**Eight-rotor cargo FPV drone, 10-inch class**

**Who needs it and why**
- Field crews who carry supplies over ground that vehicles can't cross, flying by a forward camera.
- They run and repair their own aircraft, so worn and broken parts must be cheap and quick to change.
- A middle-priced working tool; cost matters, but not above lift.

**Lift and flight**
- Eight 254 mm propellers.
- Working load 10 kg, slung below on a line.
- Greatest load 13 kg, for short lifts in calm air.
- At least 3 minutes of hover with 10 kg.

**Size and mass**
- Fits a 700 x 700 mm crate floor with propellers on.
- At most 5 kg ready to fly, without cargo.

**Must work with what crews own**
- Lithium-ion packs: 21.6 V, 8 Ah, 43 x 143 x 64 mm, 0.86 kg, 140 A continuous, with XT90 plugs (90 A, 180 A peak). The number of packs is open.
- Cameras 19 mm wide, which crews can set 30 degrees up or down.
- Electronics with M3 holes on 30.5 x 30.5 mm.

**Use**
- Dry weather, air up to 40 °C, bare ground.
- An empty, level touchdown at 1 m/s must leave the propellers untouched.
- Propellers and landing gear are changed in the field with hand tools. A damaged arm is changed in the workshop while the other arms stay on.

**Making**
- 500 aircraft a year.
- The maker is a small sheet-metal and plastics shop. It can't cut or mould carbon laminate, and any mould must be simple enough to pay at this volume.

---

**What 10 kg asks of eight rotors**

The mass budget is 4.0 kg. Adding up the pieces gives nearer 4.4 kg, so I size the lift on that: 14.4 kg x 9.81 = 141 N with the working load, and 171 N with 13 kg. The structure is sized for 38 N from each motor, a propeller's thrust at 14,000 rpm, so 76 N on an arm with two. The cargo point takes 13 x 9.81 = 128 N.

**Four arms, not eight**

Eight propellers in one flat ring are the efficient choice. Even with their tips touching, they span 867 mm across the flats, and the crate allows 700. So the rotors stand in pairs, one above and one below each of four arms, turning opposite ways.

The motor axes lie at radius 243 mm, 50 degrees from the cross axis. The discs then span 566 x 626 mm, and neighbouring tips clear each other by at least 58 mm. The price is power: two rotors sharing one column of air need up to 41% more ideal power than two apart.

**Power, packs and plugs**

Each pair carries 35 N on a disc of 0.0507 m², which takes 595 W ideally. Four pairs take 2.4 kW, or about 4.1 kW at 58% overall efficiency: 190 A at 21.6 V. One pack gives 140 A, so it can't lift the load. Three would bring the aircraft to 5.3 kg. Two packs it is, and 16 Ah x 80% / 190 A gives 4 minutes.

Each plug then carries 95 A against its 90 A rating, and about 125 A at 13 kg. The crews' packs fix the plug, so I stand both plugs in open air, but the miss stays open: the buyer, still to be asked, must allow a larger plug or less cargo. Each inlet also has a temperature sensor glued under it, between its two leads, on which the flight controller lands before the plug overheats; the heating test must set its limit.

**Motors and propellers**

A bought 900 rpm/V outrunner gives 0.0106 N m per ampere: 0.42 N m at its rated 40 A and 0.6 N m at 58 A. I estimate 150 N of lift from all eight at the rated torque and 210 N at the peak. Hover with 10 kg uses 94% of the first; 13 kg needs the peak range. Direct drive leaves no gearbox to repair.

The three-blade propellers are moulded in PA6-GF30, four of each hand. At 2,000 of each a year, two moulds should pay.

**Arms with room for screw heads**

If both motors sat on one plate, each would cover the other's screws. A round tube is strong enough, but needs clamps and a machined seat for two motors. Two flat plates, 26 mm wide, 4 mm thick and 22 mm apart, need little more than cutting and drilling, and the motor screws' heads sit between them.

Beyond the outer spacer each plate carries its own motor: 38 N x 44 mm over a net width of 19.2 mm gives 33 MPa in the lower plate and about 40 MPa in the upper one, which is countersunk there; both, even tripled at a hole's edge, stay under the fatigue strength of 7075-T6, about 160 MPa. That end bends about 0.11 mm. Two spacers and a root block per arm, moulded in PA6-GF30, hold the plates apart.

At the root, three M3 bolts pass through the arm and the bottom plate. Taken alone, without the deck's help, the outermost one sees about 550 N, or 109 MPa. Two dowels aim the arm.

**Cargo below, packs above**

The load must hang on the aircraft's axis, so the packs go on top, under one strap round the deck's waist. The bottom plate is 3 mm and the deck 2.5 mm, both 6061-T6.

An M6 eye screws into a cross-shaped hub under the bottom plate. Four M3 screws carry the hub at radius 50 mm, 32 N each, close to the arms' root bolts, so the plate between them is hardly bent.

**Legs that pass under the lower blades**

Short legs would leave the lower propellers open to stones and grass. Each leg instead runs down to a foot near radius 142 mm, then out beneath the rotor. Its outer bar lies 15 mm under the blades; where its slope passes the blade tips, about 7 mm is left.

At 1 m/s the aircraft brings 2.2 J. With an estimated 85 N/mm at each foot, the feet give 3.6 mm and take about 306 N each. Bending in the sloping part is 306 N x 70 mm / 595 mm³ = 36 MPa. The legs are routed from 10 mm PA6-GF30 plate, since a mould this long would be dear.

**Boards, heat and wires**

Three stacks on 30.5 mm holes fill the 30 mm high body. The distribution board and flight controller stand in the middle, where the packs' leads arrive. A bought four-channel speed controller sits at each end, near its four motors, with the video transmitter over the front one and the receiver over the rear one.

At 250 A the distribution board loses about 14 W. Its 36 x 20 mm gap pad, squeezed to 4 mm, adds 26 K on the way into the bottom plate. The speed controllers use the same plate, and the transmitter heats the deck.

**Covers round soldered wires**

Twenty-four phase wires are soldered before the body closes, so the nose and tail covers have notches open toward the arms and slide off endwise. The side covers hold the plug inlets. All four differ and have undercuts, so they are printed in PA12; moulds with side cores wouldn't pay at 500 a year.

The camera pivots between two cheeks. Its rear edges sweep a 13.8 mm radius, with the floor and hood each 14 mm away.

**Building and repair**

Motors go on their plates first, then the arms are closed. The distribution board, speed controllers and plug inlets with their sensors arrive as one soldered, tested loom. Arms, phase wires, covers, upper boards and deck follow, then packs, propellers and legs.

The deck is screwed into the upper arm plates, so it comes off while the arms stay bolted. To change an arm, the workshop removes the packs, the deck, the end cover, the radio board and the leg below, unsolders six wires and takes out three bolts. A leg comes off with two M4 bolts. It comes off first when a lower propeller is changed; a propeller has one M5 nut.

**Check against the brief**

- Eight 254 mm propellers: met.
- 10 kg: not shown. Hover depends on the rated torque, whose estimated 150 N is only 6% over 141 N. A pair's thrust at 40 A must be measured before release; if it falls short, the motors must grow. The reserve for gusts is small. Gust tests must set a wind limit for flights with cargo.
- 13 kg: met by estimate for short calm lifts, 210 N against 171 N. To be tested.
- 3 minutes of hover: about 4 by estimate; to be tested.
- 700 x 700 mm: met, 566 x 626 mm.
- 5 kg: met, about 4.4 kg.
- Crews' packs: they fit, but the plugs run about 6% over rating with 10 kg, more as the packs' voltage falls, and about 39% over with 13 kg. Besides the heating test, this needs the larger plug or less cargo.
- Camera: met, 40 degrees each way.
- Board holes: met.
- 40 °C air: to be tested; I expect the distribution board near 90 °C at full current.
- Bare ground: the lower blades turn 32 mm above it; dust in the open motors is to be tested.
- Touchdown at 1 m/s: met by estimate, to be tested; the legs' tips rise about 10 mm of the 15. A one-legged landing can still drive a leg into the blades. The brief asks for level touchdowns only, but this hazard stays open: the legs must be stiffer or lie lower, unless the buyer, still to be asked, rules such landings out. People must stand clear until the rotors stop.
- Field and workshop repair: met, though an arm needs soldering.
- 500 a year without carbon: no part is carbon; that the four moulds pay isn't shown until they are priced.
- Cost: not costed; the aircraft and its spares must be priced before release.

Other weak points: the main supply has no fuse, because one that blew would stop every rotor. One for each pack would do the same, since a short on one pack's side draws the other's current through both fuses. A short circuit can therefore start a fire. That isn't settled: a fuse with a reverse-current block for each pack must be worked out before release. Against short circuits the loom is tested and its joints varnished before it goes in, and on the ground pulling both plugs cuts the aircraft off from its packs. The packs shade the video antenna toward the front; a range test, nose to the pilot, must show whether it has to stand higher. The vents and open motors keep this a dry-weather aircraft.

**Overloaded plugs and gusts**

The plug sensors have no temperature limit yet, and flights with cargo have no wind limit. Both wait for their tests and, with the buyer's answer on the plugs, hold up the release, as do the other open points above.

design.py (build123d, millimetres) builds the pieces and their assembly, and ends with product, the parts list, where each made piece names the folder of its shop programs. Its other words: bodies: what moves as one, the first standing still; joins: how the copies of a body hold; joints: a tree, each at 0 in the pose drawn; flexible: thin and springy; cables: drawn only; order: each copy with the way it comes from, and how far; show: about six seconds of the product at work; in_place: wound, tied or threaded where it sits; carries: the load of its use; yearly: how many are made in a year; spec: the ratings, loads, sizes and flows of such a product; drives: what moves each axis; tools: tool points with their payload; balances: it walks, flies, swims or balances. Part 1 of 2:

FILE: design.py
"""Coaxial eight-rotor cargo FPV drone of the 10 inch class. The nose is toward -y, the aircraft's right toward -x."""
import math

from build123d import *


# Arms: two plates on spacers. Places on an arm are r along it from the aircraft's axis, and s across it.
ARM_R = 243  # to the motor axis
ARM_ANGLE = 50  # from the cross axis
ARM_ROOT = 54  # where the plates begin
ARM_W, ARM_T, ARM_GAP = 26, 4, 22
PAD_D, PAD_BLEND = 34, 6
PLATE_CORNER = 2
SPACER_AT = (145, 199)
SPACER_L, SPACER_W, SPACER_CORNER, SPACER_WALL = 12, 25, 3, 2.5
BOLT_S = 8.5  # bolts to each side of the arm's centre line
ROOT_FROM, ROOT_TO = 55, 99  # the root block
ROOT_BOSS_D, ROOT_RIB = 8, 2  # inside the root block
ROOT_MIDDLE = (ROOT_FROM + ROOT_TO) / 2
ROOT_BOLTS = [(60, BOLT_S), (60, -BOLT_S), (ROOT_MIDDLE, 0)]  # through the bottom plate too
DECK_SCREWS = [(68.5, 6.5), (68.5, -6.5)]  # tapped in the upper plate, so that the deck comes off and the arms stay
BLOCK_BOLTS = [(93, BOLT_S), (93, -BOLT_S)]
ARM_BOLTS = BLOCK_BOLTS + [(r, s) for r in SPACER_AT for s in (BOLT_S, -BOLT_S)]
NOTCH_W, NOTCH_H = 9, 3.5  # way for three phase wires over a spacer
DRAFT, PIN_DRAFT, CORE_CORNER = 1, 0.5, 0.8
PEG_D, PEG_H, PEG_HOLE, PEG_INSET = 2, 2, 2.2, 1.6  # two pegs under each spacer and root block place it on the lower plate
ARM_DOWELS = [(68.5, 7.5), (68.5, -7.5)]  # aim the arm on the bottom plate
TIE_AT, NECK_TIE_AT, SPARE_TIE_AT = (120, 168), 221, 136  # on all plates; on the lower front ones; on the upper front left one
TIE_W, TIE_T = 2.5, 1
TIE_HEAD = (4.7, 3.6, 5)

# Holes
M3_CLEAR, M4_CLEAR, M6_CLEAR, M2_CLEAR = 3.4, 4.5, 6.4, 2.3
M3_SINK = 2.24 * 3  # ISO 10642 head
TAPPING_PILOT = 2.3
DOWEL_D, DOWEL_L, DOWEL_PRESS, DOWEL_SLIP = 3, 6, 2.98, 3.1  # ISO 2338 m6, in reamed holes; the slip holes' play takes up the scatter of a pair's distance
STUD_D, STUD_L = 3, 25  # self-clinching stud M3
LEAD_IN = 0.4

# Body
BASE_T, DECK_T = 3, 2.5
Z_BASE = 69  # underside of the bottom plate
Z_LOWER = Z_BASE + BASE_T
Z_GAP = Z_LOWER + ARM_T
Z_UPPER = Z_GAP + ARM_GAP
Z_DECK = Z_UPPER + ARM_T
Z_TOP = Z_DECK + DECK_T
BAY_H = Z_DECK - Z_LOWER
BODY_X, WAIST_X, WAIST_Y, HIP_Y, CORNER_Y, END_Y = 55, 40, 22, 42, 64, 90
SHOULDER_Y = (26, 30)  # the deck's squarer rear shoulder, at the waist and at the side
CHIN_Y = 99  # the bottom plate's nose
BODY_CORNER, CHIN_CORNER = 4, 14
WINDOW, WINDOW_RIB, WINDOWS_Y = (24, 36), 7, 13  # lighten the deck under the battery pad
POST_X, POST_Y, POST_D = 22, 82, 6
VENT_L, VENT_W, VENT_PITCH, VENTS, VENT_Y = 22, 4, 8, 2, 77.5  # in the floor, at both ends
COVER_T, COVER_INSET, COVER_PLAY = 2, 1.5, 0.3
COVER_H = BAY_H - COVER_PLAY
SIDE_BOSS, END_BOSS_X, END_BOSS_INSET = (34.5, 19), 15, 6  # the covers' screws
BOSS_D, BOSS_H = 7, 10
COLUMN_W = 8.5  # the side covers' bosses rise to the deck
NECK_X, NECK_Y = (44.5, 49.5), (15, 25)  # carries the left plug past the deck and the pack, behind the strap
WEB_T, WEB_H = 2.5, 14  # carry the right plug
SHELF_W, SHELF_T, SHELF_OUT, SHELF_RIB = 18, 3.5, 10, (2, 8)  # carries an antenna socket outside a cover
WING = (46, 32)  # where a side cover meets the arm's root
USB_WINDOW = (13, 13)  # for the flight controller's plug, open to the leads' notch
TAIL_VENT_L, TAIL_VENT_W, TAIL_VENT_PITCH, TAIL_VENTS, TAIL_VENT_Z = 10, 2.5, 5, 5, 9

# Legs: flat bars on the diagonals. The outline is (r, z).
LEG_ANGLE, LEG_T = 45, 10
LEG_FROM, LEG_TOP, LEG_UNDER = 22, 57, 35
LEG_SHOULDER, LEG_ARMPIT, LEG_KNEE, LEG_TIP = 71, 72, 142, 245
KNEE_H, FOOT_L, TIP_Z, TIP_H = 17, 6, 5, 12
LEG_BEND, LEG_END = 12, 5
LEG_BOLTS = (27, 41)
HUB_R, HUB_FINGER, HUB_CHEEK, HUB_BLEND, FORK_PLAY = 55.5, 14.5, 3, 8, 0.3
HUB_H = Z_BASE - LEG_TOP + HUB_CHEEK
HUB_DOWEL_R, HUB_SCREW_R = 34, 50
EYE_L, EYE_COLLAR, EYE_OUTER, EYE_INNER = 13, 20, 36, 20  # eye bolt M6

# Motor 3115: M3 on a 19 mm circle
MOTOR_D, MOTOR_SEAT, MOTOR_STUD, MOTOR_SHAFT = 37, 28, 16, 5
MOTOR_PCD, MOTOR_BASE_D, MOTOR_BASE_T, MOTOR_TUBE_D = 19, 32, 4, 13
MOTOR_BOOT = 19  # where the leads leave
STATOR_D, STATOR_H, STATOR_Z, STATOR_YOKE_D, TOOTH_W, TEETH = 31, 15, 6.5, 17, 2, 12
COIL_R, COIL_L, COIL_W, COIL_END = 11.5, 5, 4.4, 1.7
BELL_Z, BELL_TOP, BELL_WALL, BELL_CAP, SEAT_D = 4.5, 25.5, 1, 2, 14
MAGNETS, MAGNET_W, AIR_GAP = 14, 5.6, 0.3
BEARING_D, BEARING_W, BEARING_Z = 11, 5, (3, 17.5)
MOTOR_HOLES = [(MOTOR_PCD / 2 * math.cos(math.radians(a)), MOTOR_PCD / 2 * math.sin(math.radians(a))) for a in (45, 135, 225, 315)]

# Propeller 10 x 5, three blades. A row is radius, chord, blade angle, thickness, and the leading edge's lead and height.
BLADES, PROP_HUB_D, PROP_HUB_H, PROP_BORE = 3, 13.5, 8, 5.1
BLADE_ROWS = [(4, 10.5, 24, 4.4, 4.8, 2.3), (12, 13, 29, 4, 5.7, 2.7), (20, 17, 31, 3.4, 7, 3), (30, 22, 29, 2.9, 9, 3), (42, 25, 25, 2.6, 10.6, 3), (56, 25, 20, 2.3, 11, 2.8),
              (72, 22.5, 15.5, 2, 10.2, 2.4), (88, 19, 13, 1.7, 8.6, 2), (104, 14.5, 11, 1.4, 6.4, 1.6), (117, 10.5, 10, 1.2, 4.4, 1.2), (127, 6.5, 9, 1, 2.4, 0.9)]
BLADE_CAMBER = 0.035
BLADE_LAND = 0.5  # leading and trailing edges
CHORD_STEPS = (0, 0.04, 0.12, 0.25, 0.42, 0.6, 0.8, 1)

# Board stacks: M3 on 30.5 x 30.5
STACK, BAY_Y = 30.5, 57
STACK_FOOT, STACK_RISE, STACK_COLLAR, STACK_D = 4, 8, 6, 6
BOARD_T, BOARD_CORNER = 1.6, 3
POWER_SIZE, POWER_T, POWER_HOLE = (61, 64), 2, 3.2
POWER_IN_X, POWER_IN_Y = 24.5, 7.5  # the battery leads' pads, beside the flight controller: plus toward the nose, minus toward the tail
POWER_OUT_X, POWER_OUT_Y = 7.5, 26  # the speed controllers' pads
WIRE_HOLE, WIRE_PAD = 5, 10  # takes an 8 AWG lead's core
INSULATOR_T, INSULATOR_HOLE, INSULATOR_PLAY = 0.5, 6.5, 1  # the film under the distribution board
POWER_PAD = (36, 20, 4.5)  # in the film's window, squeezed to 4 between the bottom plate and the board, under its shunts and converters
FLIGHT_SIZE, FLIGHT_HOLE, GROMMET_FLANGE = 38, 4, 2
FLIGHT_PLUG_X = 5  # sockets to each side of the middle of the front and rear edges
POWER_PLUG = (-24.8, 16.6)  # upright sockets on the distribution board: for the flight controller and, opposite, the video transmitter
ESC_SIZE, ESC_CORNER, ESC_PAD_X, ESC_PAD_PITCH, ESC_FEED_Y = (44, 42), 5, 20, 4, 16
GAP_PAD = (34, 23, 3.5)  # squeezed to 3 between a speed controller's transistors and the bottom plate, and to 2.8 between the video transmitter and the deck
RADIO_SIZE, RADIO_CASE, VIDEO_CASE_H, SHIELD_H = 36, (32, 22), 12, 3
Z_BOARD = Z_LOWER + STACK_FOOT
Z_RADIO = Z_BOARD + BOARD_T + STACK_RISE
Z_GROMMET = Z_BOARD + POWER_T + STACK_COLLAR
Z_FLIGHT = Z_GROMMET + GROMMET_FLANGE

# Camera, 19 mm with M2 side screws, and antennas on SMA 1/4-36 sockets
CAMERA_W, CAMERA_BACK, CAMERA_FRONT, LENS_D, LENS_L = 19, 10, 6, 14, 11
CAMERA_Y, CAMERA_Z, CAMERA_TILT = -98, 86, 0  # its corners swing clear of the bottom plate and the hood, 40 degrees up and down
CHEEK_T, CHEEK_FRONT, HOOD_Z = 2.5, -103, 100
SMA_D, SMA_PITCH, SMA_AF, SMA_L, SMA_FLANGE, SMA_TAIL = 6.35, 0.706, 8, 11, 2, 5
ANTENNA_L, ANTENNA_D, ANTENNA_GRIP = 55, 11, 5
VIDEO_SOCKET_Z = 90  # the video antenna stands on the tail
CONTROL_SOCKET_Y, CONTROL_SOCKET_Z = -20.5, 87.5  # the control antenna hangs from the right side, below the plates

# Battery: two packs of twelve 21700 cells, six in series, on a pad, under one strap
PACK_W, PACK_L, PACK_H = 43, 143, 64
PACK_GAP, PACK_Y, PACK_EDGE, PACK_END_EDGE = 1, -1, 4, 1
PACK_WRAP, SERIES, CELL_D, CELL_L, CELL_PITCH, STRIP_T = 0.4, 6, 21, 70, 21.1, 0.5
TAPE_W, TAPE_T = 22, 0.2  # over the seam between the packs
PAD_SIZE, PAD_T = (68, 116), 1.5  # between the deck's screws
Z_PACK = Z_TOP + PAD_T
PACK_X = (PACK_W + PACK_GAP) / 2
STRAP_W, STRAP_T, STRAP_Y = 25, 2, 1
BUCKLE_X, BUCKLE_L = -19, 13
RIVET_X, RIVET_D, RIVET_HEAD = -7, 3, (6, 1)
PATCH_X, PATCH_L, PATCH_T = 4, 11, 0.5  # the stitched patch beside the rivet
BALANCE_PLUG, BALANCE_X = (17.5, 4, 8), (9, 29)

# Power plugs XT90, contacts 11 apart: plus at the square end, minus at the chamfered end
PLUG_W, PLUG_T, PLUG_PITCH, PLUG_PIN = 21, 10.5, 11, 4.5
INLET_L, PLUG_NOSE, PLUG_GRIP, PLUG_WALL = 24, 12, 14, 1
SLEEVE_WALL, SLEEVE_ABOVE, SLEEVE_BELOW, SLEEVE_PLAY = 2, 12, 4, 0.2
SENSOR_D, SENSOR_L, SENSOR_X = 2.4, 3, -2  # under each inlet, between its leads
LEFT_PLUG, LEFT_PLUG_TILT = (55, 24.5, 126), 19
RIGHT_PLUG_X = -57.5  # stands low and across the aircraft, so that finger and thumb take it from fore and aft

# Wires
PHASE_D, PHASE_PITCH, LEAD_D, SIGNAL_D, COAX_D = 2.5, 2.6, 6.3, 1, 1.4
COAX_X, COAX_Y, COAX_Z = 11, -10, 97  # the antenna leads pass over the stacks, and one leaves through the right cover
LOWER_WIRES_S, UPPER_WIRES_S = 17.6, 25.4  # where the wires of an arm enter the body, inboard of it

# Each arm: its name, its angle, the side of it that is inboard, the upper rotor's sense (1: anticlockwise from above), and where the upper and the lower blades stand
ARMS = [("rear left", ARM_ANGLE, 1, -1, 49, 23), ("rear right", 180 - ARM_ANGLE, -1, 1, 20, 63),
        ("front right", 180 + ARM_ANGLE, 1, -1, 22, 52), ("front left", 360 - ARM_ANGLE, -1, 1, 79, 18)]
ARM_ANGLES = [arm[1] for arm in ARMS]
LEG_ANGLES = [LEG_ANGLE + 90 * k for k in range(4)]

UP, DOWN = (0, 0, 1), (0, 0, -1)
ON_FLOOR = (Align.CENTER, Align.CENTER, Align.MIN)
HANGING = (Align.CENTER, Align.CENTER, Align.MAX)


def turned(angle, r, s=0):
    """x and y of a place on an arm or leg."""
    a = math.radians(angle)
    return r * math.cos(a) - s * math.sin(a), r * math.sin(a) + s * math.cos(a)


def corners(x, y, middle=0):
    return [(x, middle + y), (-x, middle + y), (-x, middle - y), (x, middle - y)]


def both_sides(half):
    return half + [(-x, y) for x, y in reversed(half)]


ROOT_HOLES = [turned(angle, r, s) for angle in ARM_ANGLES for r, s in ROOT_BOLTS]
DECK_HOLES = [turned(angle, r, s) for angle in ARM_ANGLES for r, s in DECK_SCREWS]
LEG_HOLES = [turned(angle, r) for angle in LEG_ANGLES for r in LEG_BOLTS]
HUB_HOLES = [turned(angle, HUB_SCREW_R) for angle in LEG_ANGLES]
HUB_DOWEL_HOLES = [turned(angle, HUB_DOWEL_R) for angle in LEG_ANGLES[::2]]
ARM_DOWEL_HOLES = [turned(angle, r, s) for angle in ARM_ANGLES for r, s in ARM_DOWELS]
PEG_HOLES = [(r + side * (length / 2 - PEG_INSET), 0) for r, length in [(ROOT_MIDDLE, ROOT_TO - ROOT_FROM), *[(r, SPACER_L) for r in SPACER_AT]] for side in (-1, 1)]
POST_HOLES = corners(POST_X, POST_Y)
MIDDLE_STACK = corners(STACK / 2, STACK / 2)
BAY_STACKS = corners(STACK / 2, STACK / 2, -BAY_Y) + corners(STACK / 2, STACK / 2, BAY_Y)
Z_LEAD = Z_BOARD + POWER_T + LEAD_D / 2  # the leads lie on their pads, and their cores turn down into the holes
RIGHT_PLUG = (RIGHT_PLUG_X, POWER_IN_Y, Z_LEAD + LEAD_D / 2)  # its leads are soldered across its cups, under shrink sleeves
LEFT_PLUG_PLACE = Location(LEFT_PLUG, (0, LEFT_PLUG_TILT, 0))
RIGHT_PLUG_PLACE = Location(RIGHT_PLUG, (0, 0, -90))
CAMERA_PLACE = Location((0, CAMERA_Y, CAMERA_Z), (CAMERA_TILT, 0, 0))
TAIL_Y = END_Y - COVER_INSET
NOSE_Y = CHIN_Y - COVER_INSET
SIDE_X = WAIST_X - COVER_INSET
VIDEO_SOCKET = Location((0, TAIL_Y + SHELF_OUT, VIDEO_SOCKET_Z))
CONTROL_SOCKET = Location((-SIDE_X - SHELF_OUT, CONTROL_SOCKET_Y, CONTROL_SOCKET_Z), (180, 0, 90))
COVER_HOLES = corners(*SIDE_BOSS) + [(x, y) for y in (END_BOSS_INSET - NOSE_Y, TAIL_Y - END_BOSS_INSET) for x in (END_BOSS_X, -END_BOSS_X)]


# ---------------------------------------------------------------- arms

def arm_outline():
    with BuildSketch() as outline:
        with Locations((ARM_ROOT, 0)):
            Rectangle(ARM_R - ARM_ROOT, ARM_W, align=(Align.MIN, Align.CENTER))
        with Locations((ARM_R, 0)):
            Circle(PAD_D / 2)
        fillet(outline.vertices().filter_by_position(Axis.X, ARM_R - PAD_D / 2, ARM_R), PAD_BLEND)
        fillet(outline.vertices().group_by(Axis.X)[0], PLATE_CORNER)
    return outline.sketch


PAD_HOLES = [(ARM_R + x, y) for x, y in MOTOR_HOLES] + [(ARM_R, 0)]  # the middle one takes a key to the shaft's retaining screw


def make_lower_arm_plate():
    with BuildPart() as plate:
        extrude(arm_outline(), amount=ARM_T)
        with Locations(*ROOT_BOLTS, *ARM_BOLTS, *PAD_HOLES):
            Hole(M3_CLEAR / 2)
        with Locations(*PEG_HOLES):
            Hole(PEG_HOLE / 2)
        with Locations(*ARM_DOWELS):
            Hole(DOWEL_SLIP / 2)
    return plate.part


def make_upper_arm_plate():
    with BuildPart() as plate:
        extrude(arm_outline(), amount=ARM_T)
        with Locations(*PAD_HOLES):
            Hole(M3_CLEAR / 2)
        with Locations(*DECK_SCREWS):
            Hole(3 / 2)  # M3
        with Locations(*[(r, s, ARM_T) for r, s in ROOT_BOLTS + ARM_BOLTS]):
            CounterSinkHole(M3_CLEAR / 2, M3_SINK / 2, counter_sink_angle=90)
    return plate.part


def spacer_blank(length):
    """The drafted outside of a spacer or root block, widest at its top, with its two pegs."""
    with BuildPart() as blank:
        with BuildSketch(Plane.XY.offset(ARM_GAP)):
            RectangleRounded(length, SPACER_W, SPACER_CORNER)
        extrude(amount=-ARM_GAP, taper=DRAFT)
        with GridLocations(length - 2 * PEG_INSET, 0, 2, 1):
            Cone(PEG_D / 2 - LEAD_IN / 2, PEG_D / 2, PEG_H, align=HANGING)
    return blank.part


CORED_HOLE_TOP = M3_CLEAR / 2 + ARM_GAP * math.tan(math.radians(PIN_DRAFT))


def is_corner(vertex, edges):
    """Whether the two edges that end at a vertex meet at an angle."""
    first, second = [e.tangent_at(Vector(vertex)) for e in edges if e.distance_to(vertex) < 1e-6]
    return first.cross(second).length > 0.1


def wire_notch():
    """Across a spacer's top, seen along the arm."""
    with BuildSketch(Plane.YZ) as notch:
        with Locations((0, ARM_GAP)):
            Trapezoid(NOTCH_W + 0.6, NOTCH_H, 85, rotation=180, align=(Align.CENTER, Align.MIN))
        fillet(notch.vertices().group_by(Axis.Y)[0], CORE_CORNER)
    return notch.sketch


def make_arm_spacer():
    with BuildPart() as spacer:
        add(spacer_blank(SPACER_L))
        with BuildSketch(Plane.XY.offset(ARM_GAP)):  # cored out between the bolts
            RectangleRounded(SPACER_L - 2 * SPACER_WALL, NOTCH_W - 1.5, 1.5)
        extrude(amount=-ARM_GAP, taper=DRAFT, mode=Mode.SUBTRACT)
        with Locations((0, BOLT_S), (0, -BOLT_S)):
            Cone(M3_CLEAR / 2, CORED_HOLE_TOP, ARM_GAP, align=ON_FLOOR, mode=Mode.SUBTRACT)
        extrude(wire_notch(), amount=SPACER_L, both=True, mode=Mode.SUBTRACT)
    return spacer.part


def make_root_block():
    length = ROOT_TO - ROOT_FROM
    bolts = [(r - ROOT_MIDDLE, s) for r, s in ROOT_BOLTS + BLOCK_BOLTS]
    with BuildPart() as block:
        add(spacer_blank(length))
        with BuildSketch(Plane.XY.offset(ARM_GAP)) as cores:  # two cells, leaving five bosses and a cross rib
            Rectangle(length - 2 * SPACER_WALL, SPACER_W - 2 * SPACER_WALL)
            Rectangle(ROOT_RIB, SPACER_W, mode=Mode.SUBTRACT)
            with Locations(*[(math.copysign(length / 2, x), math.copysign(SPACER_W / 2, y)) for x, y in bolts if y]):
                RectangleRounded(2 * (length / 2 - abs(bolts[-1][0])) + ROOT_BOSS_D, SPACER_W - 2 * BOLT_S + ROOT_BOSS_D, ROOT_BOSS_D / 2, mode=Mode.SUBTRACT)
            Circle(ROOT_BOSS_D / 2, mode=Mode.SUBTRACT)
            fillet([v for v in cores.vertices() if is_corner(v, cores.edges())], CORE_CORNER)
        extrude(amount=-ARM_GAP, taper=DRAFT, mode=Mode.SUBTRACT)
        with Locations(*bolts):
            Cone(M3_CLEAR / 2, CORED_HOLE_TOP, ARM_GAP, align=ON_FLOOR, mode=Mode.SUBTRACT)
    return block.part


def make_cable_tie():
    """Drawn round a plate and the three wires on its +z side, with the head at the plate's edge."""
    hump = [(ARM_W / 2, -ARM_T / 2), (ARM_W / 2, ARM_T / 2), (1.5 * PHASE_PITCH, ARM_T / 2 + PHASE_D + 0.3)]
    with BuildPart() as tie:
        with BuildSketch(Plane.YZ):
            Polygon(*both_sides(hump), align=None)
            offset(amount=TIE_T)
            Polygon(*both_sides(hump), align=None, mode=Mode.SUBTRACT)
        extrude(amount=TIE_W / 2, both=True)
        with Locations((0, ARM_W / 2 + TIE_HEAD[1] / 2, 0)):
            Box(*TIE_HEAD)
    return tie.part


# ---------------------------------------------------------------- propellers

def camber_point(row, u):
    """The middle of a blade's section at the fraction u of its chord, from the leading edge."""
    r, chord, angle, _, lead, height = row
    a = math.radians(angle)
    return Vector(r, lead - u * chord * math.cos(a), height - u * chord * math.sin(a) + 4 * BLADE_CAMBER * chord * u * (1 - u))


def blade_section(row):
    half = [Vector(0, 0, (BLADE_LAND + (row[3] - BLADE_LAND) * 2.6 * math.sqrt(u) * (1 - u)) / 2) for u in CHORD_STEPS]
    back = [camber_point(row, u) + h for u, h in zip(CHORD_STEPS, half)]
    face = [camber_point(row, u) - h for u, h in zip(CHORD_STEPS, half)]
    return Face(Wire([Edge.make_spline(back, parameters=list(CHORD_STEPS)), Edge.make_line(back[-1], face[-1]),
                      Edge.make_spline(face, parameters=list(CHORD_STEPS)), Edge.make_line(face[0], back[0])]))


def make_anticlockwise_propeller():
    with BuildPart() as blade:
        loft([blade_section(row) for row in BLADE_ROWS])
    with BuildPart() as propeller:
        Cone(PROP_HUB_D / 2, PROP_HUB_D / 2 - PROP_HUB_H * math.tan(math.radians(PIN_DRAFT)), PROP_HUB_H, rotation=(0, 0, 60))
        with PolarLocations(0, BLADES):
            add(blade.part)
        Hole(PROP_BORE / 2)
    return propeller.part


def make_clockwise_propeller():
    with BuildPart() as propeller:
        mirror(make_anticlockwise_propeller(), about=Plane.XZ)
    return propeller.part


# ---------------------------------------------------------------- body

def deck_outline():
    end_x = BODY_X - (END_Y - CORNER_Y)
    with BuildSketch() as outline:
        Polygon(*both_sides([(end_x, -END_Y), (BODY_X, -CORNER_Y), (BODY_X, -HIP_Y), (WAIST_X, -WAIST_Y), (WAIST_X, SHOULDER_Y[0]),
                             (BODY_X, SHOULDER_Y[1]), (BODY_X, CORNER_Y), (end_x, END_Y)]), align=None)
        fillet(outline.vertices(), BODY_CORNER)
        with Locations((0, WINDOWS_Y)), GridLocations(WINDOW[0] + WINDOW_RIB, WINDOW[1] + WINDOW_RIB, 2, 2):
            RectangleRounded(*WINDOW, BODY_CORNER, mode=Mode.SUBTRACT)
    return outline.sketch


def make_deck():
    """Carries the packs, and spreads the video transmitter's heat into the upper arm plates."""
    with BuildPart() as deck:
        extrude(deck_outline(), amount=DECK_T)
        with Locations(*[(x, y, DECK_T) for x, y in DECK_HOLES + POST_HOLES]):
            CounterSinkHole(M3_CLEAR / 2, M3_SINK / 2, counter_sink_angle=90)
    return deck.part


def bottom_outline():
    with BuildSketch() as outline:
        Polygon(*both_sides([(BODY_X - (CHIN_Y - CORNER_Y), -CHIN_Y), (BODY_X, -CORNER_Y), (BODY_X, -HIP_Y), (WAIST_X, -WAIST_Y), (WAIST_X, WAIST_Y),
                             (BODY_X, HIP_Y), (BODY_X, CORNER_Y), (BODY_X - (END_Y - CORNER_Y), END_Y)]), align=None)
        fillet(outline.vertices().filter_by_position(Axis.Y, -END_Y, END_Y + 1), BODY_CORNER)
        fillet(outline.vertices().group_by(Axis.Y)[0], CHIN_CORNER)
        with Locations((0, VENT_Y), (0, -VENT_Y)), GridLocations(0, VENT_PITCH, 1, VENTS):
            SlotOverall(VENT_L, VENT_W, mode=Mode.SUBTRACT)
    return outline.sketch


def make_bottom_plate():
    with BuildPart() as plate:
        extrude(bottom_outline(), amount=BASE_T)
        with Locations(*ROOT_HOLES, *COVER_HOLES):
            Hole(M3_CLEAR / 2)
        Hole(M6_CLEAR / 2)  # for the tip of the cargo eye
        with Locations(*MIDDLE_STACK, *BAY_STACKS):
            Hole(STUD_D / 2)
        with Locations(*ARM_DOWEL_HOLES, *HUB_DOWEL_HOLES):
            Hole(DOWEL_PRESS / 2)
        with Locations(*[Location((x, y, 0), (180, 0, 0)) for x, y in POST_HOLES], *[Location((x, y, BASE_T)) for x, y in HUB_HOLES]):
            CounterSinkHole(M3_CLEAR / 2, M3_SINK / 2, counter_sink_angle=90)
    return plate.part


def end_body(foot_y, wall):
    """The nose or tail as a solid toward +y, less a wall: cut corners, and an end face that leans in from foot_y."""
    slant = BODY_X + CORNER_Y - (COVER_INSET + wall) * math.sqrt(2)
    with BuildPart() as body:
        with BuildSketch():
            Polygon(*both_sides([(slant - CORNER_Y, CORNER_Y), (slant - CHIN_Y, CHIN_Y)]), align=None)
        extrude(amount=COVER_H)
        with BuildSketch(Plane.YZ):
            Polygon((0, 0), (foot_y - wall, 0), (TAIL_Y - wall, BAY_H), (0, BAY_H), align=None)
        extrude(amount=BODY_X, both=True, mode=Mode.INTERSECT)
        fillet([e for e in body.edges() if abs(e.tangent_at().Z) > 0.5 and e.center().Y > POST_Y], BODY_CORNER + COVER_T - wall)
    return body.part


def end_wall(foot_y):
    """The wall from arm to arm, with two screw bosses. Its notches are open toward the arms, so that it slides off endwise past the phase wires."""
    outside, bosses = end_body(foot_y, 0), [(x, foot_y - END_BOSS_INSET) for x in (END_BOSS_X, -END_BOSS_X)]
    with BuildPart() as wall:
        add(outside)
        add(end_body(foot_y, COVER_T), mode=Mode.SUBTRACT)
        with BuildPart():
            with Locations(*bosses):
                Cylinder(BOSS_D / 2, BOSS_H, align=ON_FLOOR)
                Box(BOSS_D, END_BOSS_INSET, BOSS_H, align=(Align.CENTER, Align.MIN, Align.MIN))
            add(outside, mode=Mode.INTERSECT)
        with Locations(*[Location(boss, (180, 0, 0)) for boss in bosses]):
            CounterSinkHole(TAPPING_PILOT / 2, TAPPING_PILOT / 2 + LEAD_IN, counter_sink_angle=90, depth=BOSS_H - 1.5)
        for _, angle, inboard, *_ in ARMS[:2]:
            with Locations(Rot(0, 0, angle) * Pos(ROOT_TO - 10, 0, 0)):
                Box(50, ARM_W + 2 * COVER_PLAY, 3 * BAY_H, mode=Mode.SUBTRACT)
                with Locations((0, inboard * (LOWER_WIRES_S - 1), 0)):
                    Box(20, NOTCH_W + 2, 20, mode=Mode.SUBTRACT)
                with Locations((0, 0, BAY_H)):
                    Box(20, 2 * UPPER_WIRES_S + NOTCH_W, 28, mode=Mode.SUBTRACT)
    return wall.part


def socket_shelf():
    """Round a socket that points along z, from a wall toward -y; two ribs stand on the antenna's side."""
    with BuildPart() as shelf:
        with BuildSketch() as plan:
            with Locations((0, -SHELF_OUT - 1)):
                Rectangle(SHELF_W, SHELF_OUT + 1 + SMA_D, align=(Align.CENTER, Align.MIN))
            fillet(plan.vertices().group_by(Axis.Y)[-1], BODY_CORNER)
            Circle((SMA_D + COVER_PLAY) / 2, mode=Mode.SUBTRACT)
        extrude(amount=SHELF_T)
        with BuildSketch(*[Plane.YZ.offset(x) for x in (-SHELF_W / 2, SHELF_W / 2 - SHELF_RIB[0])]):
            Polygon((-SHELF_OUT - 1, SHELF_T), (0, SHELF_T), (-SHELF_OUT - 1, SHELF_T + SHELF_RIB[1]), align=None)
        extrude(amount=SHELF_RIB[0])
    return shelf.part


def make_tail_cover():
    """The video antenna's lead comes in through the middle vent."""
    with BuildPart() as cover:
        add(end_wall(TAIL_Y))
        add(socket_shelf().moved(Pos(0, 0, -Z_LOWER) * VIDEO_SOCKET))
        with BuildSketch(Plane.XZ.offset(-TAIL_Y)):
            with Locations((0, TAIL_VENT_Z)), GridLocations(TAIL_VENT_PITCH, 0, TAIL_VENTS, 1):
                SlotOverall(TAIL_VENT_L, TAIL_VENT_W, rotation=90)
        extrude(amount=COVER_T, mode=Mode.SUBTRACT)
    return cover.part


def make_nose_cover():
    hood = HOOD_Z - Z_LOWER
    with BuildPart() as cover:
        mirror(end_wall(NOSE_Y), about=Plane.XZ)
        with BuildSketch(Plane.YZ) as cheek:  # the camera's cheeks and hood
            with Locations((CHEEK_FRONT, 0)):
                Rectangle(-CHEEK_FRONT - TAIL_Y + COVER_T, COVER_H, align=(Align.MIN, Align.MIN))
            fillet(cheek.vertices().group_by(Axis.X)[0], 8)
        extrude(amount=CAMERA_W / 2 + CHEEK_T, both=True)
        with Locations((0, CAMERA_Y, 0)):
            Box(CAMERA_W + COVER_PLAY, 40, hood, align=ON_FLOOR, mode=Mode.SUBTRACT)
        with Locations((0, CAMERA_Y, CAMERA_Z - Z_LOWER)):
            Cylinder(M2_CLEAR / 2, CAMERA_W + 2 * CHEEK_T, rotation=(0, 90, 0), mode=Mode.SUBTRACT)
    return cover.part


def plug_section(grow=0):
    """The keyed XT90 outline, long along y: plus toward -y, minus and the chamfers toward +y."""
    with BuildSketch() as section:
        Rectangle(PLUG_T + 2 * grow, PLUG_W + 2 * grow)
        chamfer(section.vertices().group_by(Axis.Y)[-1], 3 + 0.6 * grow)
        fillet(section.vertices().group_by(Axis.Y)[0], 1.2 + grow)
    return section.sketch


def plug_sleeve():
    """Holds an inlet on a shoulder. The leads, soldered at both ends already, slip in through a slit at the rear end and leave through the floor."""
    with BuildPart() as sleeve:
        extrude(plug_section(SLEEVE_WALL).moved(Pos(0, 0, -SLEEVE_BELOW)), amount=SLEEVE_BELOW + SLEEVE_ABOVE)
        extrude(plug_section(SLEEVE_PLAY), amount=SLEEVE_ABOVE, mode=Mode.SUBTRACT)
        chamfer(sleeve.faces().sort_by(Axis.Z)[-1].inner_wires()[0].edges(), LEAD_IN)
        with BuildSketch():
            SlotCenterToCenter(PLUG_PITCH, LEAD_D + 1.5, rotation=90)
        extrude(amount=-SLEEVE_BELOW, mode=Mode.SUBTRACT)
        with Locations((0, PLUG_W / 2, 0)):
            Box(LEAD_D, PLUG_W, 2 * SLEEVE_ABOVE, mode=Mode.SUBTRACT)
    return sleeve.part


def side_wall(notches, width):
    """The +x wall between two arm roots, with two screw columns, the strap's notch, and notches that come down over the battery leads."""
    flare = [(SIDE_X, WAIST_Y + 0.5), WING, (WING[0] - 2.5, WING[1]), (SIDE_X - COVER_T, WAIST_Y + 1)]
    with BuildPart() as wall:
        with BuildSketch():
            Polygon(*flare, *[(x, -y) for x, y in reversed(flare)], align=None)
            with Locations(*[(SIDE_X, side * (SIDE_BOSS[1] + (COLUMN_W - BOSS_D) / 2)) for side in (1, -1)]):
                RectangleRounded(SIDE_X - SIDE_BOSS[0] + BOSS_D / 2, COLUMN_W, 1, align=(Align.MAX, Align.CENTER))
        extrude(amount=COVER_H)
        with Locations(*[Location((SIDE_BOSS[0], side * SIDE_BOSS[1]), (180, 0, 0)) for side in (1, -1)]):
            CounterSinkHole(TAPPING_PILOT / 2, TAPPING_PILOT / 2 + LEAD_IN, counter_sink_angle=90, depth=BOSS_H - 1.5)
        with BuildSketch(Plane.YZ.offset(SIDE_X)):
            with Locations((STRAP_Y, BAY_H)):
                Rectangle(STRAP_W + 2, 2 * STRAP_T + 1)
            with Locations(*[(y, 0) for y in notches]):
                RectangleRounded(width, 2 * (Z_LEAD - Z_LOWER) + LEAD_D + 2, 3)
        extrude(amount=-COVER_T, mode=Mode.SUBTRACT)
    return wall.part


def make_left_cover():
    """Its neck rises past the deck's waist to the tilted plug sleeve."""
    place = Pos(0, 0, -Z_LOWER) * LEFT_PLUG_PLACE
    outer, inner = [(place * Pos(-PLUG_T / 2 - wall, 0, t)).position for wall, t in ((0.6, -SLEEVE_BELOW + 1), (SLEEVE_WALL - 0.3, SLEEVE_ABOVE - 4))]
    with BuildPart() as cover:
        add(side_wall([0], 2 * POWER_IN_Y + LEAD_D + 2.6))
        with BuildSketch(Plane.XZ.offset(-NECK_Y[0])):
            Polygon((SIDE_X - COVER_T, 13), (SIDE_X + 1, 13), (NECK_X[1], 21), (NECK_X[1], outer.Z - 1), (outer.X, outer.Z), (inner.X, inner.Z), (NECK_X[0], outer.Z),
                    (NECK_X[0], Z_PACK - Z_LOWER), (WAIST_X + 1, COVER_H), (SIDE_X - COVER_T, COVER_H), align=None)
        extrude(amount=NECK_Y[1] - NECK_Y[0], dir=(0, 1, 0))
        add(plug_sleeve().moved(place))
        with BuildSketch(Plane.YZ.offset(SIDE_X)):
            with Locations((0, Z_FLIGHT + BOARD_T - Z_LOWER)):
                RectangleRounded(*USB_WINDOW, 2)
        extrude(amount=-COVER_T, mode=Mode.SUBTRACT)
    return cover.part


def make_right_cover():
    """Two webs pass under the strap to an upright sleeve, which comes down over its inlet, and a shelf ahead of them holds the control antenna"""
    x, y, z = RIGHT_PLUG
    floor, side, place = z - Z_LOWER, PLUG_T / 2 + SLEEVE_PLAY + WEB_T, Pos(0, 0, -Z_LOWER) * RIGHT_PLUG_PLACE
    with BuildPart() as cover:
        mirror(side_wall((POWER_IN_Y, -POWER_IN_Y), LEAD_D + 1.2), about=Plane.YZ)
        with BuildSketch(Plane.YZ.offset(-SIDE_X)):  # for the antenna's lead
            with Locations((COAX_Y, BAY_H)):
                RectangleRounded(COAX_D + 1, 2 * (Z_DECK - COAX_Z) + COAX_D + 1, 1)
        extrude(amount=COVER_T, mode=Mode.SUBTRACT)
        for face, foot in ((y + side, 0), (y - side + WEB_T, floor)):  # the rear one stands on the bottom plate, the front one clears the plus lead
            with BuildSketch(Plane.XZ.offset(-face)):
                Polygon((x, floor + WEB_H), (x, floor), (-WAIST_X, foot), (1 - SIDE_X, foot), (1 - SIDE_X, floor + WEB_H), align=None)
            extrude(amount=WEB_T)
        extrude(plug_section(SLEEVE_WALL).moved(place), amount=WEB_H, dir=UP)
        extrude(plug_section(SLEEVE_PLAY).moved(place), amount=WEB_H, dir=UP, mode=Mode.SUBTRACT)
        extrude(plug_section(SLEEVE_PLAY + LEAD_IN).moved(place), amount=LEAD_IN, dir=UP, taper=45, mode=Mode.SUBTRACT)
        add(socket_shelf().moved(Pos(0, 0, -Z_LOWER) * CONTROL_SOCKET))
    return cover.part


def pad_outline():
    with BuildSketch() as outline:
        RectangleRounded(*PAD_SIZE, BODY_CORNER)
    return outline.sketch


def make_battery_pad():
    with BuildPart() as pad:
        extrude(pad_outline(), amount=PAD_T)
    return pad.part


# ---------------------------------------------------------------- legs

def leg_outline():
    """x is the radius and y the height: down from the hub to the foot at the knee, then out under the lower propeller."""
    with BuildSketch() as outline:
        Polygon((LEG_FROM, LEG_UNDER), (LEG_ARMPIT, LEG_UNDER), (LEG_KNEE - FOOT_L / 2, 0), (LEG_KNEE + FOOT_L / 2, 0), (LEG_TIP, TIP_Z), (LEG_TIP, TIP_Z + TIP_H),
                (LEG_KNEE + 1, KNEE_H), (LEG_SHOULDER, LEG_TOP), (LEG_FROM, LEG_TOP), align=None)
        fillet(outline.vertices().filter_by_position(Axis.X, LEG_FROM + 1, LEG_TIP - 1), LEG_BEND)
        fillet(outline.vertices().group_by(Axis.X)[-1], LEG_END)
        fillet(outline.vertices().group_by(Axis.X)[0], PLATE_CORNER)
    return outline.sketch


def make_leg():
    """Glass-filled, so that it springs but stays under the propeller: 85 N/mm at the foot, and the tip's 15 mm last to a level touchdown at 1.6 m/s."""
    with BuildPart() as leg:
        extrude(leg_outline(), amount=LEG_T)
        with Locations(*[Location((r, LEG_TOP, LEG_T / 2), (-90, 0, 0)) for r in LEG_BOLTS]):
            Hole(M4_CLEAR / 2)
    return leg.part


def hub_outline():
    with BuildSketch() as cross:
        for angle in (0, 90):
            RectangleRounded(2 * HUB_R, HUB_FINGER, 1, rotation=angle)
        fillet(cross.vertices().sort_by_distance((0, 0, 0))[:4], HUB_BLEND)
    return cross.sketch


HUB_LEG_HOLES = [turned(90 * k, r) for k in range(4) for r in LEG_BOLTS]
HUB_SCREW_HOLES = [turned(90 * k, HUB_SCREW_R) for k in range(4)]
HUB_SLIP_HOLES = [(HUB_DOWEL_R, 0), (-HUB_DOWEL_R, 0)]


def make_leg_hub():
    """A cross that passes each leg's moment to the opposite one, with a fork for each leg and the cargo eye's thread in its middle"""
    with BuildPart() as hub:
        extrude(hub_outline(), amount=HUB_H)
        with BuildSketch():
            Circle(LEG_FROM)
            for angle in (0, 90):
                Rectangle(2 * HUB_R, LEG_T + FORK_PLAY, rotation=angle)
        extrude(amount=HUB_CHEEK, mode=Mode.SUBTRACT)
        Hole(6 / 2)  # M6
        with Locations(*HUB_LEG_HOLES):
            Hole(4 / 2)  # M4
        with Locations(*HUB_SCREW_HOLES):
            Hole(3 / 2)  # M3
        with Locations(*HUB_SLIP_HOLES):
            Hole(DOWEL_SLIP / 2)
    return hub.part


def make_cargo_eye():
    wire = (EYE_OUTER - EYE_INNER) / 2
    with BuildPart() as bolt:
        Cylinder(3, EYE_L, align=HANGING)
        chamfer(bolt.faces().sort_by(Axis.Z)[0].edges(), 0.6)
        Cylinder(EYE_COLLAR / 2, 2.7, align=ON_FLOOR)
        with Locations((0, 0, 2.7)):
            Cone(0.49 * EYE_COLLAR, 0.28 * wire, 3.3, align=ON_FLOOR)
        with Locations(Location((0, 0, EYE_OUTER / 2 + 0.5), (90, 0, 0))):
            Torus((EYE_OUTER - wire) / 2, wire / 2)
    return bolt.part


# ---------------------------------------------------------------- motor, a bought unit; its leads leave toward -x

def make_motor_base():
    with BuildPart() as base:
        with BuildSketch():
            Circle(MOTOR_BASE_D / 2)
            with PolarLocations(MOTOR_BASE_D / 2, 3, -90, 270):
                Circle(6, mode=Mode.SUBTRACT)
            with Locations((-MOTOR_BOOT, 0)):
                Rectangle(6, NOTCH_W, align=(Align.MIN, Align.CENTER))
        extrude(amount=MOTOR_BASE_T)
        Cylinder(MOTOR_TUBE_D / 2, BEARING_Z[1] + BEARING_W, align=ON_FLOOR)
        Hole(BEARING_D / 2 - 1)
        Cylinder(BEARING_D / 2, BEARING_Z[0] + BEARING_W, align=ON_FLOOR, mode=Mode.SUBTRACT)
        with Locations((0, 0, BEARING_Z[1])):
            Cylinder(BEARING_D / 2, BEARING_W, align=ON_FLOOR, mode=Mode.SUBTRACT)
        with Locations(*MOTOR_HOLES):
            Cylinder(1.5, MOTOR_BASE_T, align=ON_FLOOR, mode=Mode.SUBTRACT)
    return base.part


def make_motor_stator():
    with BuildPart() as stator:
        with BuildSketch(Plane.XY.offset(STATOR_Z)):
            Circle(STATOR_D / 2)
            Circle(STATOR_D / 2 - 1, mode=Mode.SUBTRACT)
            with PolarLocations(STATOR_D / 2, TEETH, 180 / TEETH):
                Rectangle(4, 1.6, mode=Mode.SUBTRACT)
            with PolarLocations(COIL_R, TEETH):
                Rectangle(COIL_L + 2, TOOTH_W)
            Circle(STATOR_YOKE_D / 2)
            Circle(MOTOR_TUBE_D / 2, mode=Mode.SUBTRACT)
        extrude(amount=STATOR_H)
    return stator.part


def make_motor_winding():
    with BuildPart() as coil:
        with BuildSketch(Plane.YZ.offset(COIL_R)):
            RectangleRounded(COIL_W, STATOR_H + 2 * COIL_END, 1.5)
            Rectangle(TOOTH_W, STATOR_H, mode=Mode.SUBTRACT)
        extrude(amount=COIL_L / 2, both=True)
    with BuildPart() as winding:
        with Locations((0, 0, STATOR_Z + STATOR_H / 2)), PolarLocations(0, TEETH):
            add(coil.part)
        with BuildSketch(Plane.XY.offset(STATOR_Z - 1.2)):  # the links from coil to coil
            Circle(COIL_R - 1.5)
            Circle(STATOR_YOKE_D / 2, mode=Mode.SUBTRACT)
        extrude(amount=1)
    return winding.part


def make_motor_bearing():
    with BuildPart() as bearing:
        Cylinder(BEARING_D / 2, BEARING_W, align=ON_FLOOR)
        Hole(MOTOR_SHAFT / 2 + 0.02)
    return bearing.part


def make_motor_bell():
    r, cap, boss = MOTOR_D / 2, BELL_TOP - BELL_CAP, BEARING_Z[1] + BEARING_W + 0.05
    with BuildPart() as bell:
        with BuildSketch(Plane.XZ):
            Polygon((r - BELL_WALL, BELL_Z), (r, BELL_Z), (r, cap - 0.5), (r - 2, BELL_TOP - 0.5), (SEAT_D / 2, BELL_TOP + 1), (SEAT_D / 2, MOTOR_SEAT), (MOTOR_SHAFT / 2, MOTOR_SEAT),
                    (MOTOR_SHAFT / 2, boss), (3.5, boss), (3.5, cap), (r - 2.5, cap), (r - BELL_WALL, cap - 1.5), align=None)
        revolve(axis=Axis.Z)
        with BuildSketch(Plane.XY.offset(cap - 1)):  # air windows between six spokes
            with PolarLocations(12.2, 6, 30):
                RectangleRounded(7, 8, 2.5)
        extrude(amount=5, mode=Mode.SUBTRACT)
        with Locations((0, 0, MOTOR_SEAT)), PolarLocations(SEAT_D / 2 - 1, 8):  # serrations that drive the propeller
            Box(3, 0.8, 0.6, mode=Mode.SUBTRACT)
    return bell.part


def make_motor_magnets():
    r = MOTOR_D / 2 - BELL_WALL
    with BuildPart() as magnets:
        with BuildSketch(Plane.XY.offset(STATOR_Z)):
            Circle(r)
            Circle(r - 0.3, mode=Mode.SUBTRACT)  # the resin that they are set in
            with PolarLocations(STATOR_D / 2 + AIR_GAP, MAGNETS):
                Rectangle(r - STATOR_D / 2 - AIR_GAP - 0.25, MAGNET_W, align=(Align.MIN, Align.CENTER))
        extrude(amount=STATOR_H)
    return magnets.part


def make_motor_shaft():
    """With the washer and screw that retain it under the lower bearing."""
    with BuildPart() as shaft:
        Cylinder(MOTOR_SHAFT / 2, MOTOR_SEAT + MOTOR_STUD, align=ON_FLOOR)
        chamfer(shaft.edges().group_by(Axis.Z)[-1], 0.5)
        Cylinder(3.5, BEARING_Z[0] - 0.05, align=ON_FLOOR)
        Cylinder(4, 0.8, align=ON_FLOOR, mode=Mode.SUBTRACT)
        with BuildSketch():
            RegularPolygon(1, 6, major_radius=False)
        extrude(amount=2.2, mode=Mode.SUBTRACT)
    return shaft.part


# ---------------------------------------------------------------- electronics

def stack_board(size, thickness, corner, hole):
    with BuildPart() as board:
        with BuildSketch():
            RectangleRounded(*size, corner)
        extrude(amount=thickness)
        with Locations(*MIDDLE_STACK):
            Hole(hole / 2)
    return board.part


def make_distribution_board():
    with BuildPart() as board:
        add(stack_board(POWER_SIZE, POWER_T, BOARD_CORNER, POWER_HOLE))
        with Locations(*corners(POWER_IN_X, POWER_IN_Y), *corners(POWER_OUT_X, POWER_OUT_Y)):
            Hole(WIRE_HOLE / 2)
    return board.part


def insulator_outline():
    with BuildSketch() as outline:
        RectangleRounded(*POWER_SIZE, BOARD_CORNER)
        with Locations(*MIDDLE_STACK):
            RectangleRounded(INSULATOR_HOLE, INSULATOR_HOLE, 2, mode=Mode.SUBTRACT)
        RectangleRounded(POWER_PAD[0] + INSULATOR_PLAY, POWER_PAD[1] + INSULATOR_PLAY, INSULATOR_PLAY, mode=Mode.SUBTRACT)
    return outline.sketch


def make_board_insulator():
    with BuildPart() as film:
        extrude(insulator_outline(), amount=INSULATOR_T)
    return film.part


def make_flight_controller():
    with BuildPart() as board:
        add(stack_board((FLIGHT_SIZE, FLIGHT_SIZE), BOARD_T, BOARD_CORNER, FLIGHT_HOLE))
    return board.part


def make_speed_controller():
    """Four channels: six phase pads on each side, the feed pads toward -y, and the signal socket between the chips."""
    with BuildPart() as unit:
        add(stack_board(ESC_SIZE, BOARD_T, ESC_CORNER, POWER_HOLE))
        with GridLocations(5.6, 5.8, 6, 4):  # 24 power transistors
            Box(5, 5.2, 1, align=HANGING)
        with Locations((0, 0, BOARD_T)):
            with GridLocations(2 * ESC_PAD_X, ESC_PAD_PITCH, 2, 6):
                Box(4, 3, 0.3, align=ON_FLOOR)
            with Locations((0, -ESC_FEED_Y)), GridLocations(2 * POWER_OUT_X, 0, 2, 1):
                Box(8, 8, POWER_T - BOARD_T, align=ON_FLOOR)
            with Locations((0, 2)), GridLocations(22, 10, 2, 2):  # a processor and a gate driver for each channel
                with GridLocations(0, 5, 1, 2):
                    Box(4, 4, 0.9, align=ON_FLOOR)
            with Locations((0, 13)), GridLocations(2.6, 4.2, 5, 3):  # ceramic capacitors
                Box(1.6, 3.2, 1.6, align=ON_FLOOR)
            with Locations((0, -2)):
                Box(8, 4.3, 3, align=ON_FLOOR)
    return unit.part


def make_gap_pad(size):
    with BuildPart() as pad:
        Box(*size, align=ON_FLOOR)
    return pad.part


def radio_board(height):
    """A screened radio on a stack board, with its harness socket toward -y."""
    with BuildPart() as unit:
        add(stack_board((RADIO_SIZE, RADIO_SIZE), BOARD_T, BOARD_CORNER, POWER_HOLE))
        with Locations((0, 0, BOARD_T)):
            Box(*RADIO_CASE, height, align=ON_FLOOR)
            with Locations((0, -15)):
                Box(20, 4.3, 3, align=ON_FLOOR)
            with Locations((0, 15)):
                Box(10, 4, 2, align=ON_FLOOR)
    return unit.part


def make_video_transmitter():
    """The flat top of its aluminium case gives its heat to the deck."""
    with BuildPart() as unit:
        add(radio_board(VIDEO_CASE_H))
    return unit.part


def make_receiver():
    with BuildPart() as unit:
        add(radio_board(SHIELD_H))
    return unit.part


def make_grommet():
    with BuildPart() as grommet:
        Cylinder(STACK_D / 2, 2 * GROMMET_FLANGE + BOARD_T, align=ON_FLOOR)
        with BuildSketch(Plane.XY.offset(GROMMET_FLANGE)):
            Circle(STACK_D / 2)
            Circle(FLIGHT_HOLE / 2, mode=Mode.SUBTRACT)
        extrude(amount=BOARD_T, mode=Mode.SUBTRACT)
        Hole(1.55)
    return grommet.part


def make_camera():
    """Looks toward -y from its pivot."""
    with BuildPart() as camera:
        with BuildSketch(Plane.XZ.offset(-CAMERA_BACK)):
            RectangleRounded(CAMERA_W, CAMERA_W, 2)
        extrude(amount=CAMERA_BACK + CAMERA_FRONT)
        with BuildSketch(Plane.XY):
            Polygon((0, -CAMERA_FRONT), (LENS_D / 2 - 1, -CAMERA_FRONT), (LENS_D / 2 - 1, -CAMERA_FRONT - 5), (LENS_D / 2, -CAMERA_FRONT - 6), (LENS_D / 2, -CAMERA_FRONT - LENS_L),
                    (LENS_D / 2 - 1.5, -CAMERA_FRONT - LENS_L), (LENS_D / 2 - 2, -CAMERA_FRONT - LENS_L + 1), (0, -CAMERA_FRONT - LENS_L + 0.3), align=None)
        revolve(axis=Axis.Y)
        with Locations(Location((CAMERA_W / 2, 0, 0), (0, 90, 0)), Location((-CAMERA_W / 2, 0, 0), (0, -90, 0))):
            Hole(1, depth=4.5)
    return camera.part

def make_antenna_socket():
    with BuildPart() as socket:
        with BuildSketch():
            RegularPolygon(SMA_AF / 2, 6, major_radius=False)
        extrude(amount=-SMA_FLANGE)
        Cylinder(SMA_D / 2, SMA_L, align=ON_FLOOR)
        chamfer(socket.edges().group_by(Axis.Z)[-1], LEAD_IN)
        Cylinder(1.6, SMA_FLANGE + SMA_TAIL, align=HANGING)
    return socket.part


def make_socket_nut():
    with BuildPart() as nut:
        with BuildSketch():
            RegularPolygon(SMA_AF / 2, 6, major_radius=False)
            Circle(SMA_D / 2, mode=Mode.SUBTRACT)
        extrude(amount=SMA_FLANGE)
    return nut.part


def make_antenna():
    with BuildPart() as antenna:
        with BuildSketch(Plane.XZ):
            Polygon((SMA_D / 2, 0), (4.5, 0), (4.5, 9), (3, 11), (3, 22), (ANTENNA_D / 2, 28), (ANTENNA_D / 2, ANTENNA_L), (0, ANTENNA_L), (0, ANTENNA_GRIP), (SMA_D / 2, ANTENNA_GRIP), align=None)
        revolve(axis=Axis.Z)
        fillet(antenna.edges().group_by(Axis.Z)[-1], 3)
    return antenna.part


# ---------------------------------------------------------------- battery

def make_pack_wrap():
    with BuildPart() as wrap:
        for wall, mode in ((0, Mode.ADD), (PACK_WRAP, Mode.SUBTRACT)):
            with BuildPart(mode=mode) as block:
                with BuildSketch(Plane.XZ):
                    with Locations((0, PACK_H / 2)):
                        RectangleRounded(PACK_W - 2 * wall, PACK_H - 2 * wall, PACK_EDGE - wall)
                extrude(amount=PACK_L / 2 - wall, both=True)
                fillet([e for end in block.faces().filter_by(Axis.Y) for e in end.edges()], PACK_END_EDGE - wall)
        with BuildSketch(Plane.XZ.offset(-PACK_L / 2)):  # where the leads leave
            with Locations((0, PACK_H - 19)):
                RectangleRounded(PACK_W - 16, 30, 3)
        extrude(amount=PACK_WRAP, mode=Mode.SUBTRACT)
    return wrap.part


def make_pack_cells():
    """Two blocks of six cells end to end, between their welded strips and insulating cards"""
    with BuildPart() as cells:
        with BuildSketch(Plane.XZ.offset(STRIP_T / 2), Plane.XZ.offset(-STRIP_T / 2 - CELL_L)):
            with GridLocations(CELL_PITCH, CELL_PITCH, 2, SERIES // 2):
                Circle(CELL_D / 2)
        extrude(amount=CELL_L)
        with BuildSketch(*[Plane.XZ.offset(k * (CELL_L + STRIP_T)) for k in (-1, 0, 1)]):
            RectangleRounded(PACK_W - 4, PACK_H - 4, CELL_D / 2 - 2)
        extrude(amount=STRIP_T / 2, both=True)
    return cells.part


def make_pack_tape():
    with BuildPart() as tape:
        Box(TAPE_W, PACK_L - 2 * PACK_END_EDGE, TAPE_T, align=ON_FLOOR)
    return tape.part


def make_balance_plug():
    with BuildPart() as plug:
        Box(*BALANCE_PLUG)
        with Locations((0, 0, BALANCE_PLUG[2] / 2)), GridLocations(2.5, 0, SERIES + 1, 1):
            Box(1.2, 2, 3, mode=Mode.SUBTRACT)
    return plug.part


def make_power_inlet():
    with BuildPart() as inlet:
        extrude(plug_section(), amount=INLET_L)
        extrude(plug_section(-PLUG_WALL).moved(Pos(0, 0, INLET_L - PLUG_NOSE)), amount=PLUG_NOSE, mode=Mode.SUBTRACT)
        with Locations((0, 0, INLET_L - PLUG_NOSE)), GridLocations(0, PLUG_PITCH, 1, 2):
            Cylinder(PLUG_PIN / 2, PLUG_NOSE - 2, align=ON_FLOOR)
    return inlet.part


def make_plug_sensor():
    """Hangs under an inlet."""
    with BuildPart() as sensor:
        Cylinder(SENSOR_D / 2, SENSOR_L, align=HANGING)
    return sensor.part


def make_power_plug():
    with BuildPart() as plug:
        extrude(plug_section(), amount=PLUG_GRIP)
        extrude(plug_section(-PLUG_WALL - 0.05), amount=0.3 - PLUG_NOSE)
        with GridLocations(0, PLUG_PITCH, 1, 2):
            Cylinder(PLUG_PIN / 2, PLUG_NOSE, align=HANGING, mode=Mode.SUBTRACT)
        with Locations((PLUG_T / 2, 1, PLUG_GRIP / 2), (-PLUG_T / 2, 1, PLUG_GRIP / 2)):  # finger grips
            Box(1, 13, 8, mode=Mode.SUBTRACT)
    return plug.part


STRAP_H = Z_PACK + PACK_H - Z_DECK  # inside the loop, from under the deck
STRAP_TOP = STRAP_H + 2 * STRAP_T - 0.5  # of its tail


def make_strap():
    """Round both packs and the deck's waist; its tail comes back from the buckle and lies on the hook tape."""
    side, tail = PACK_X + PACK_W / 2, BUCKLE_X + BUCKLE_L / 2
    with BuildSketch() as inside:
        Polygon(*both_sides([(WAIST_X, 0), (side, Z_PACK - Z_DECK + 1.5), (side, STRAP_H)]), align=None)
        fillet(inside.vertices().group_by(Axis.Y)[-1], PACK_EDGE)
    with BuildPart() as strap:
        with BuildSketch(Plane.XZ):
            add(inside.sketch)
            offset(amount=STRAP_T)
            with Locations((tail, STRAP_H)):
                Rectangle(side - PACK_EDGE - tail, STRAP_TOP - STRAP_H, align=(Align.MIN, Align.MIN))
            add(inside.sketch, mode=Mode.SUBTRACT)
        extrude(amount=STRAP_W / 2, both=True)
        with Locations((PATCH_X, 0, STRAP_TOP)):
            Box(PATCH_L, STRAP_W - 3, PATCH_T, align=ON_FLOOR)
        with Locations((RIVET_X, 0, STRAP_TOP)):
            Hole(RIVET_D / 2, depth=STRAP_T)
    return strap.part


def make_strap_rivet():
    with BuildPart() as rivet:
        Cylinder(RIVET_HEAD[0] / 2, RIVET_HEAD[1], align=ON_FLOOR)
        fillet(rivet.edges().group_by(Axis.Z)[-1], 0.8 * RIVET_HEAD[1])
        Cylinder(RIVET_D / 2, STRAP_T, align=HANGING)
    return rivet.part


def make_strap_buckle():
    """The flat steel loop that the strap's tail passes through"""
    with BuildPart() as buckle:
        Box(BUCKLE_L, STRAP_W + 4, STRAP_T + 2, align=ON_FLOOR)
        fillet(buckle.edges().group_by(Axis.Z)[-1], 1)
        Box(BUCKLE_L, STRAP_W, STRAP_T, align=ON_FLOOR, mode=Mode.SUBTRACT)
    return buckle.part


# ---------------------------------------------------------------- standard fasteners

def hex_socket(across, top, depth):
    with BuildPart() as key:
        with BuildSketch(Plane.XY.offset(top)):
            RegularPolygon(across / 2, 6, major_radius=False)
        extrude(amount=-depth)
    return key.part


def make_countersunk_screw(length):
    """ISO 10642 M3"""
    with BuildPart() as screw:
        with BuildSketch(Plane.XZ):
            Polygon((0, 0), (0, -length), (1.2, -length), (1.5, 0.3 - length), (1.5, 1.5 - M3_SINK / 2), (M3_SINK / 2, 0), align=None)
        revolve(axis=Axis.Z)
        add(hex_socket(2, 0, 1.3), mode=Mode.SUBTRACT)
    return screw.part


def make_button_screw(d, length):
    """ISO 7380"""
    head, high, key = {3: (5.7, 1.65, 2), 4: (7.6, 2.2, 2.5)}[d]
    with BuildPart() as screw:
        with BuildSketch(Plane.XZ):
            with BuildLine():
                Polyline((0.2 * head, high), (0, high), (0, -length), (0.39 * d, -length), (d / 2, 0.12 * d - length), (d / 2, 0), (head / 2, 0), (head / 2, 0.15 * high))
                RadiusArc((head / 2, 0.15 * high), (0.2 * head, high), -0.6 * head)
            make_face()
        revolve(axis=Axis.Z)
        add(hex_socket(key, high, 0.65 * high), mode=Mode.SUBTRACT)
    return screw.part


def make_camera_screw():
    """ISO 4762 M2 x 6"""
    with BuildPart() as screw:
        Cylinder(1, 6, align=HANGING)
        Cylinder(1.9, 2, align=ON_FLOOR)
        add(hex_socket(1.5, 2, 1.1), mode=Mode.SUBTRACT)
    return screw.part


def make_cover_screw():
    """Pan head tapping screw 2.9 x 9.5"""
    with BuildPart() as screw:
        with BuildSketch(Plane.XZ):
            Polygon((0, 2.4), (0, -9.5), (0.3, -9.5), (1.45, -7.2), (1.45, 0), (2.75, 0), (2.75, 1.4), (1.8, 2.4), align=None)
        revolve(axis=Axis.Z)
        with Locations((0, 0, 2.4)):
            Box(2.8, 0.7, 2.4, mode=Mode.SUBTRACT)
            Box(0.7, 2.8, 2.4, mode=Mode.SUBTRACT)
    return screw.part


def make_lock_nut(d):
    """ISO 10511"""
    across, hexagon, high = {3: (5.5, 2.4, 4), 5: (8, 4.7, 6.2)}[d]
    with BuildPart() as nut:
        with BuildSketch():
            RegularPolygon(across / 2, 6, major_radius=False)
        extrude(amount=hexagon)
        Cylinder(0.47 * across, high, align=ON_FLOOR)
        chamfer(nut.edges().group_by(Axis.Z)[-1], 0.07 * across)
        Hole(d / 2)
    return nut.part


def make_stack_stud():
    """Self-clinching, its head flush with the plate's underside."""
    with BuildPart() as stud:
        Cylinder(STUD_D / 2, STUD_L, align=ON_FLOOR)
        chamfer(stud.edges().group_by(Axis.Z)[-1], 0.35)
    return stud.part


def make_dowel():
    """ISO 2338"""
    with BuildPart() as dowel:
        Cylinder(DOWEL_D / 2, DOWEL_L, align=ON_FLOOR)
        chamfer(dowel.edges().filter_by(GeomType.CIRCLE), 0.3)
    return dowel.part


def make_sleeve(bore, outside, length):
    """A washer, spacer or post."""
    with BuildPart() as sleeve:
        Cylinder(outside / 2, length, align=ON_FLOOR)
        Hole(bore / 2)
    return sleeve.part


# ---------------------------------------------------------------- places

FLIP = Rot(180, 0, 0)
M4_WASHER, M5_WASHER = (4.3, 12, 1), (5.3, 10, 1)  # ISO 7093 and ISO 7089


def on_arm(angle, r, s, z):
    return Rot(0, 0, angle) * Pos(r, s, z)


# Rotors 1 to 4 are the upper ones, 5 to 8 the lower: name, the motor's place, sense, and the propeller's place
ROTORS = [(f"{name} upper", on_arm(angle, ARM_R, 0, Z_DECK), sense, Location((*turned(angle, ARM_R), Z_DECK + MOTOR_SEAT + PROP_HUB_H / 2), (0, 0, blade)))
          for name, angle, _, sense, blade, _ in ARMS]
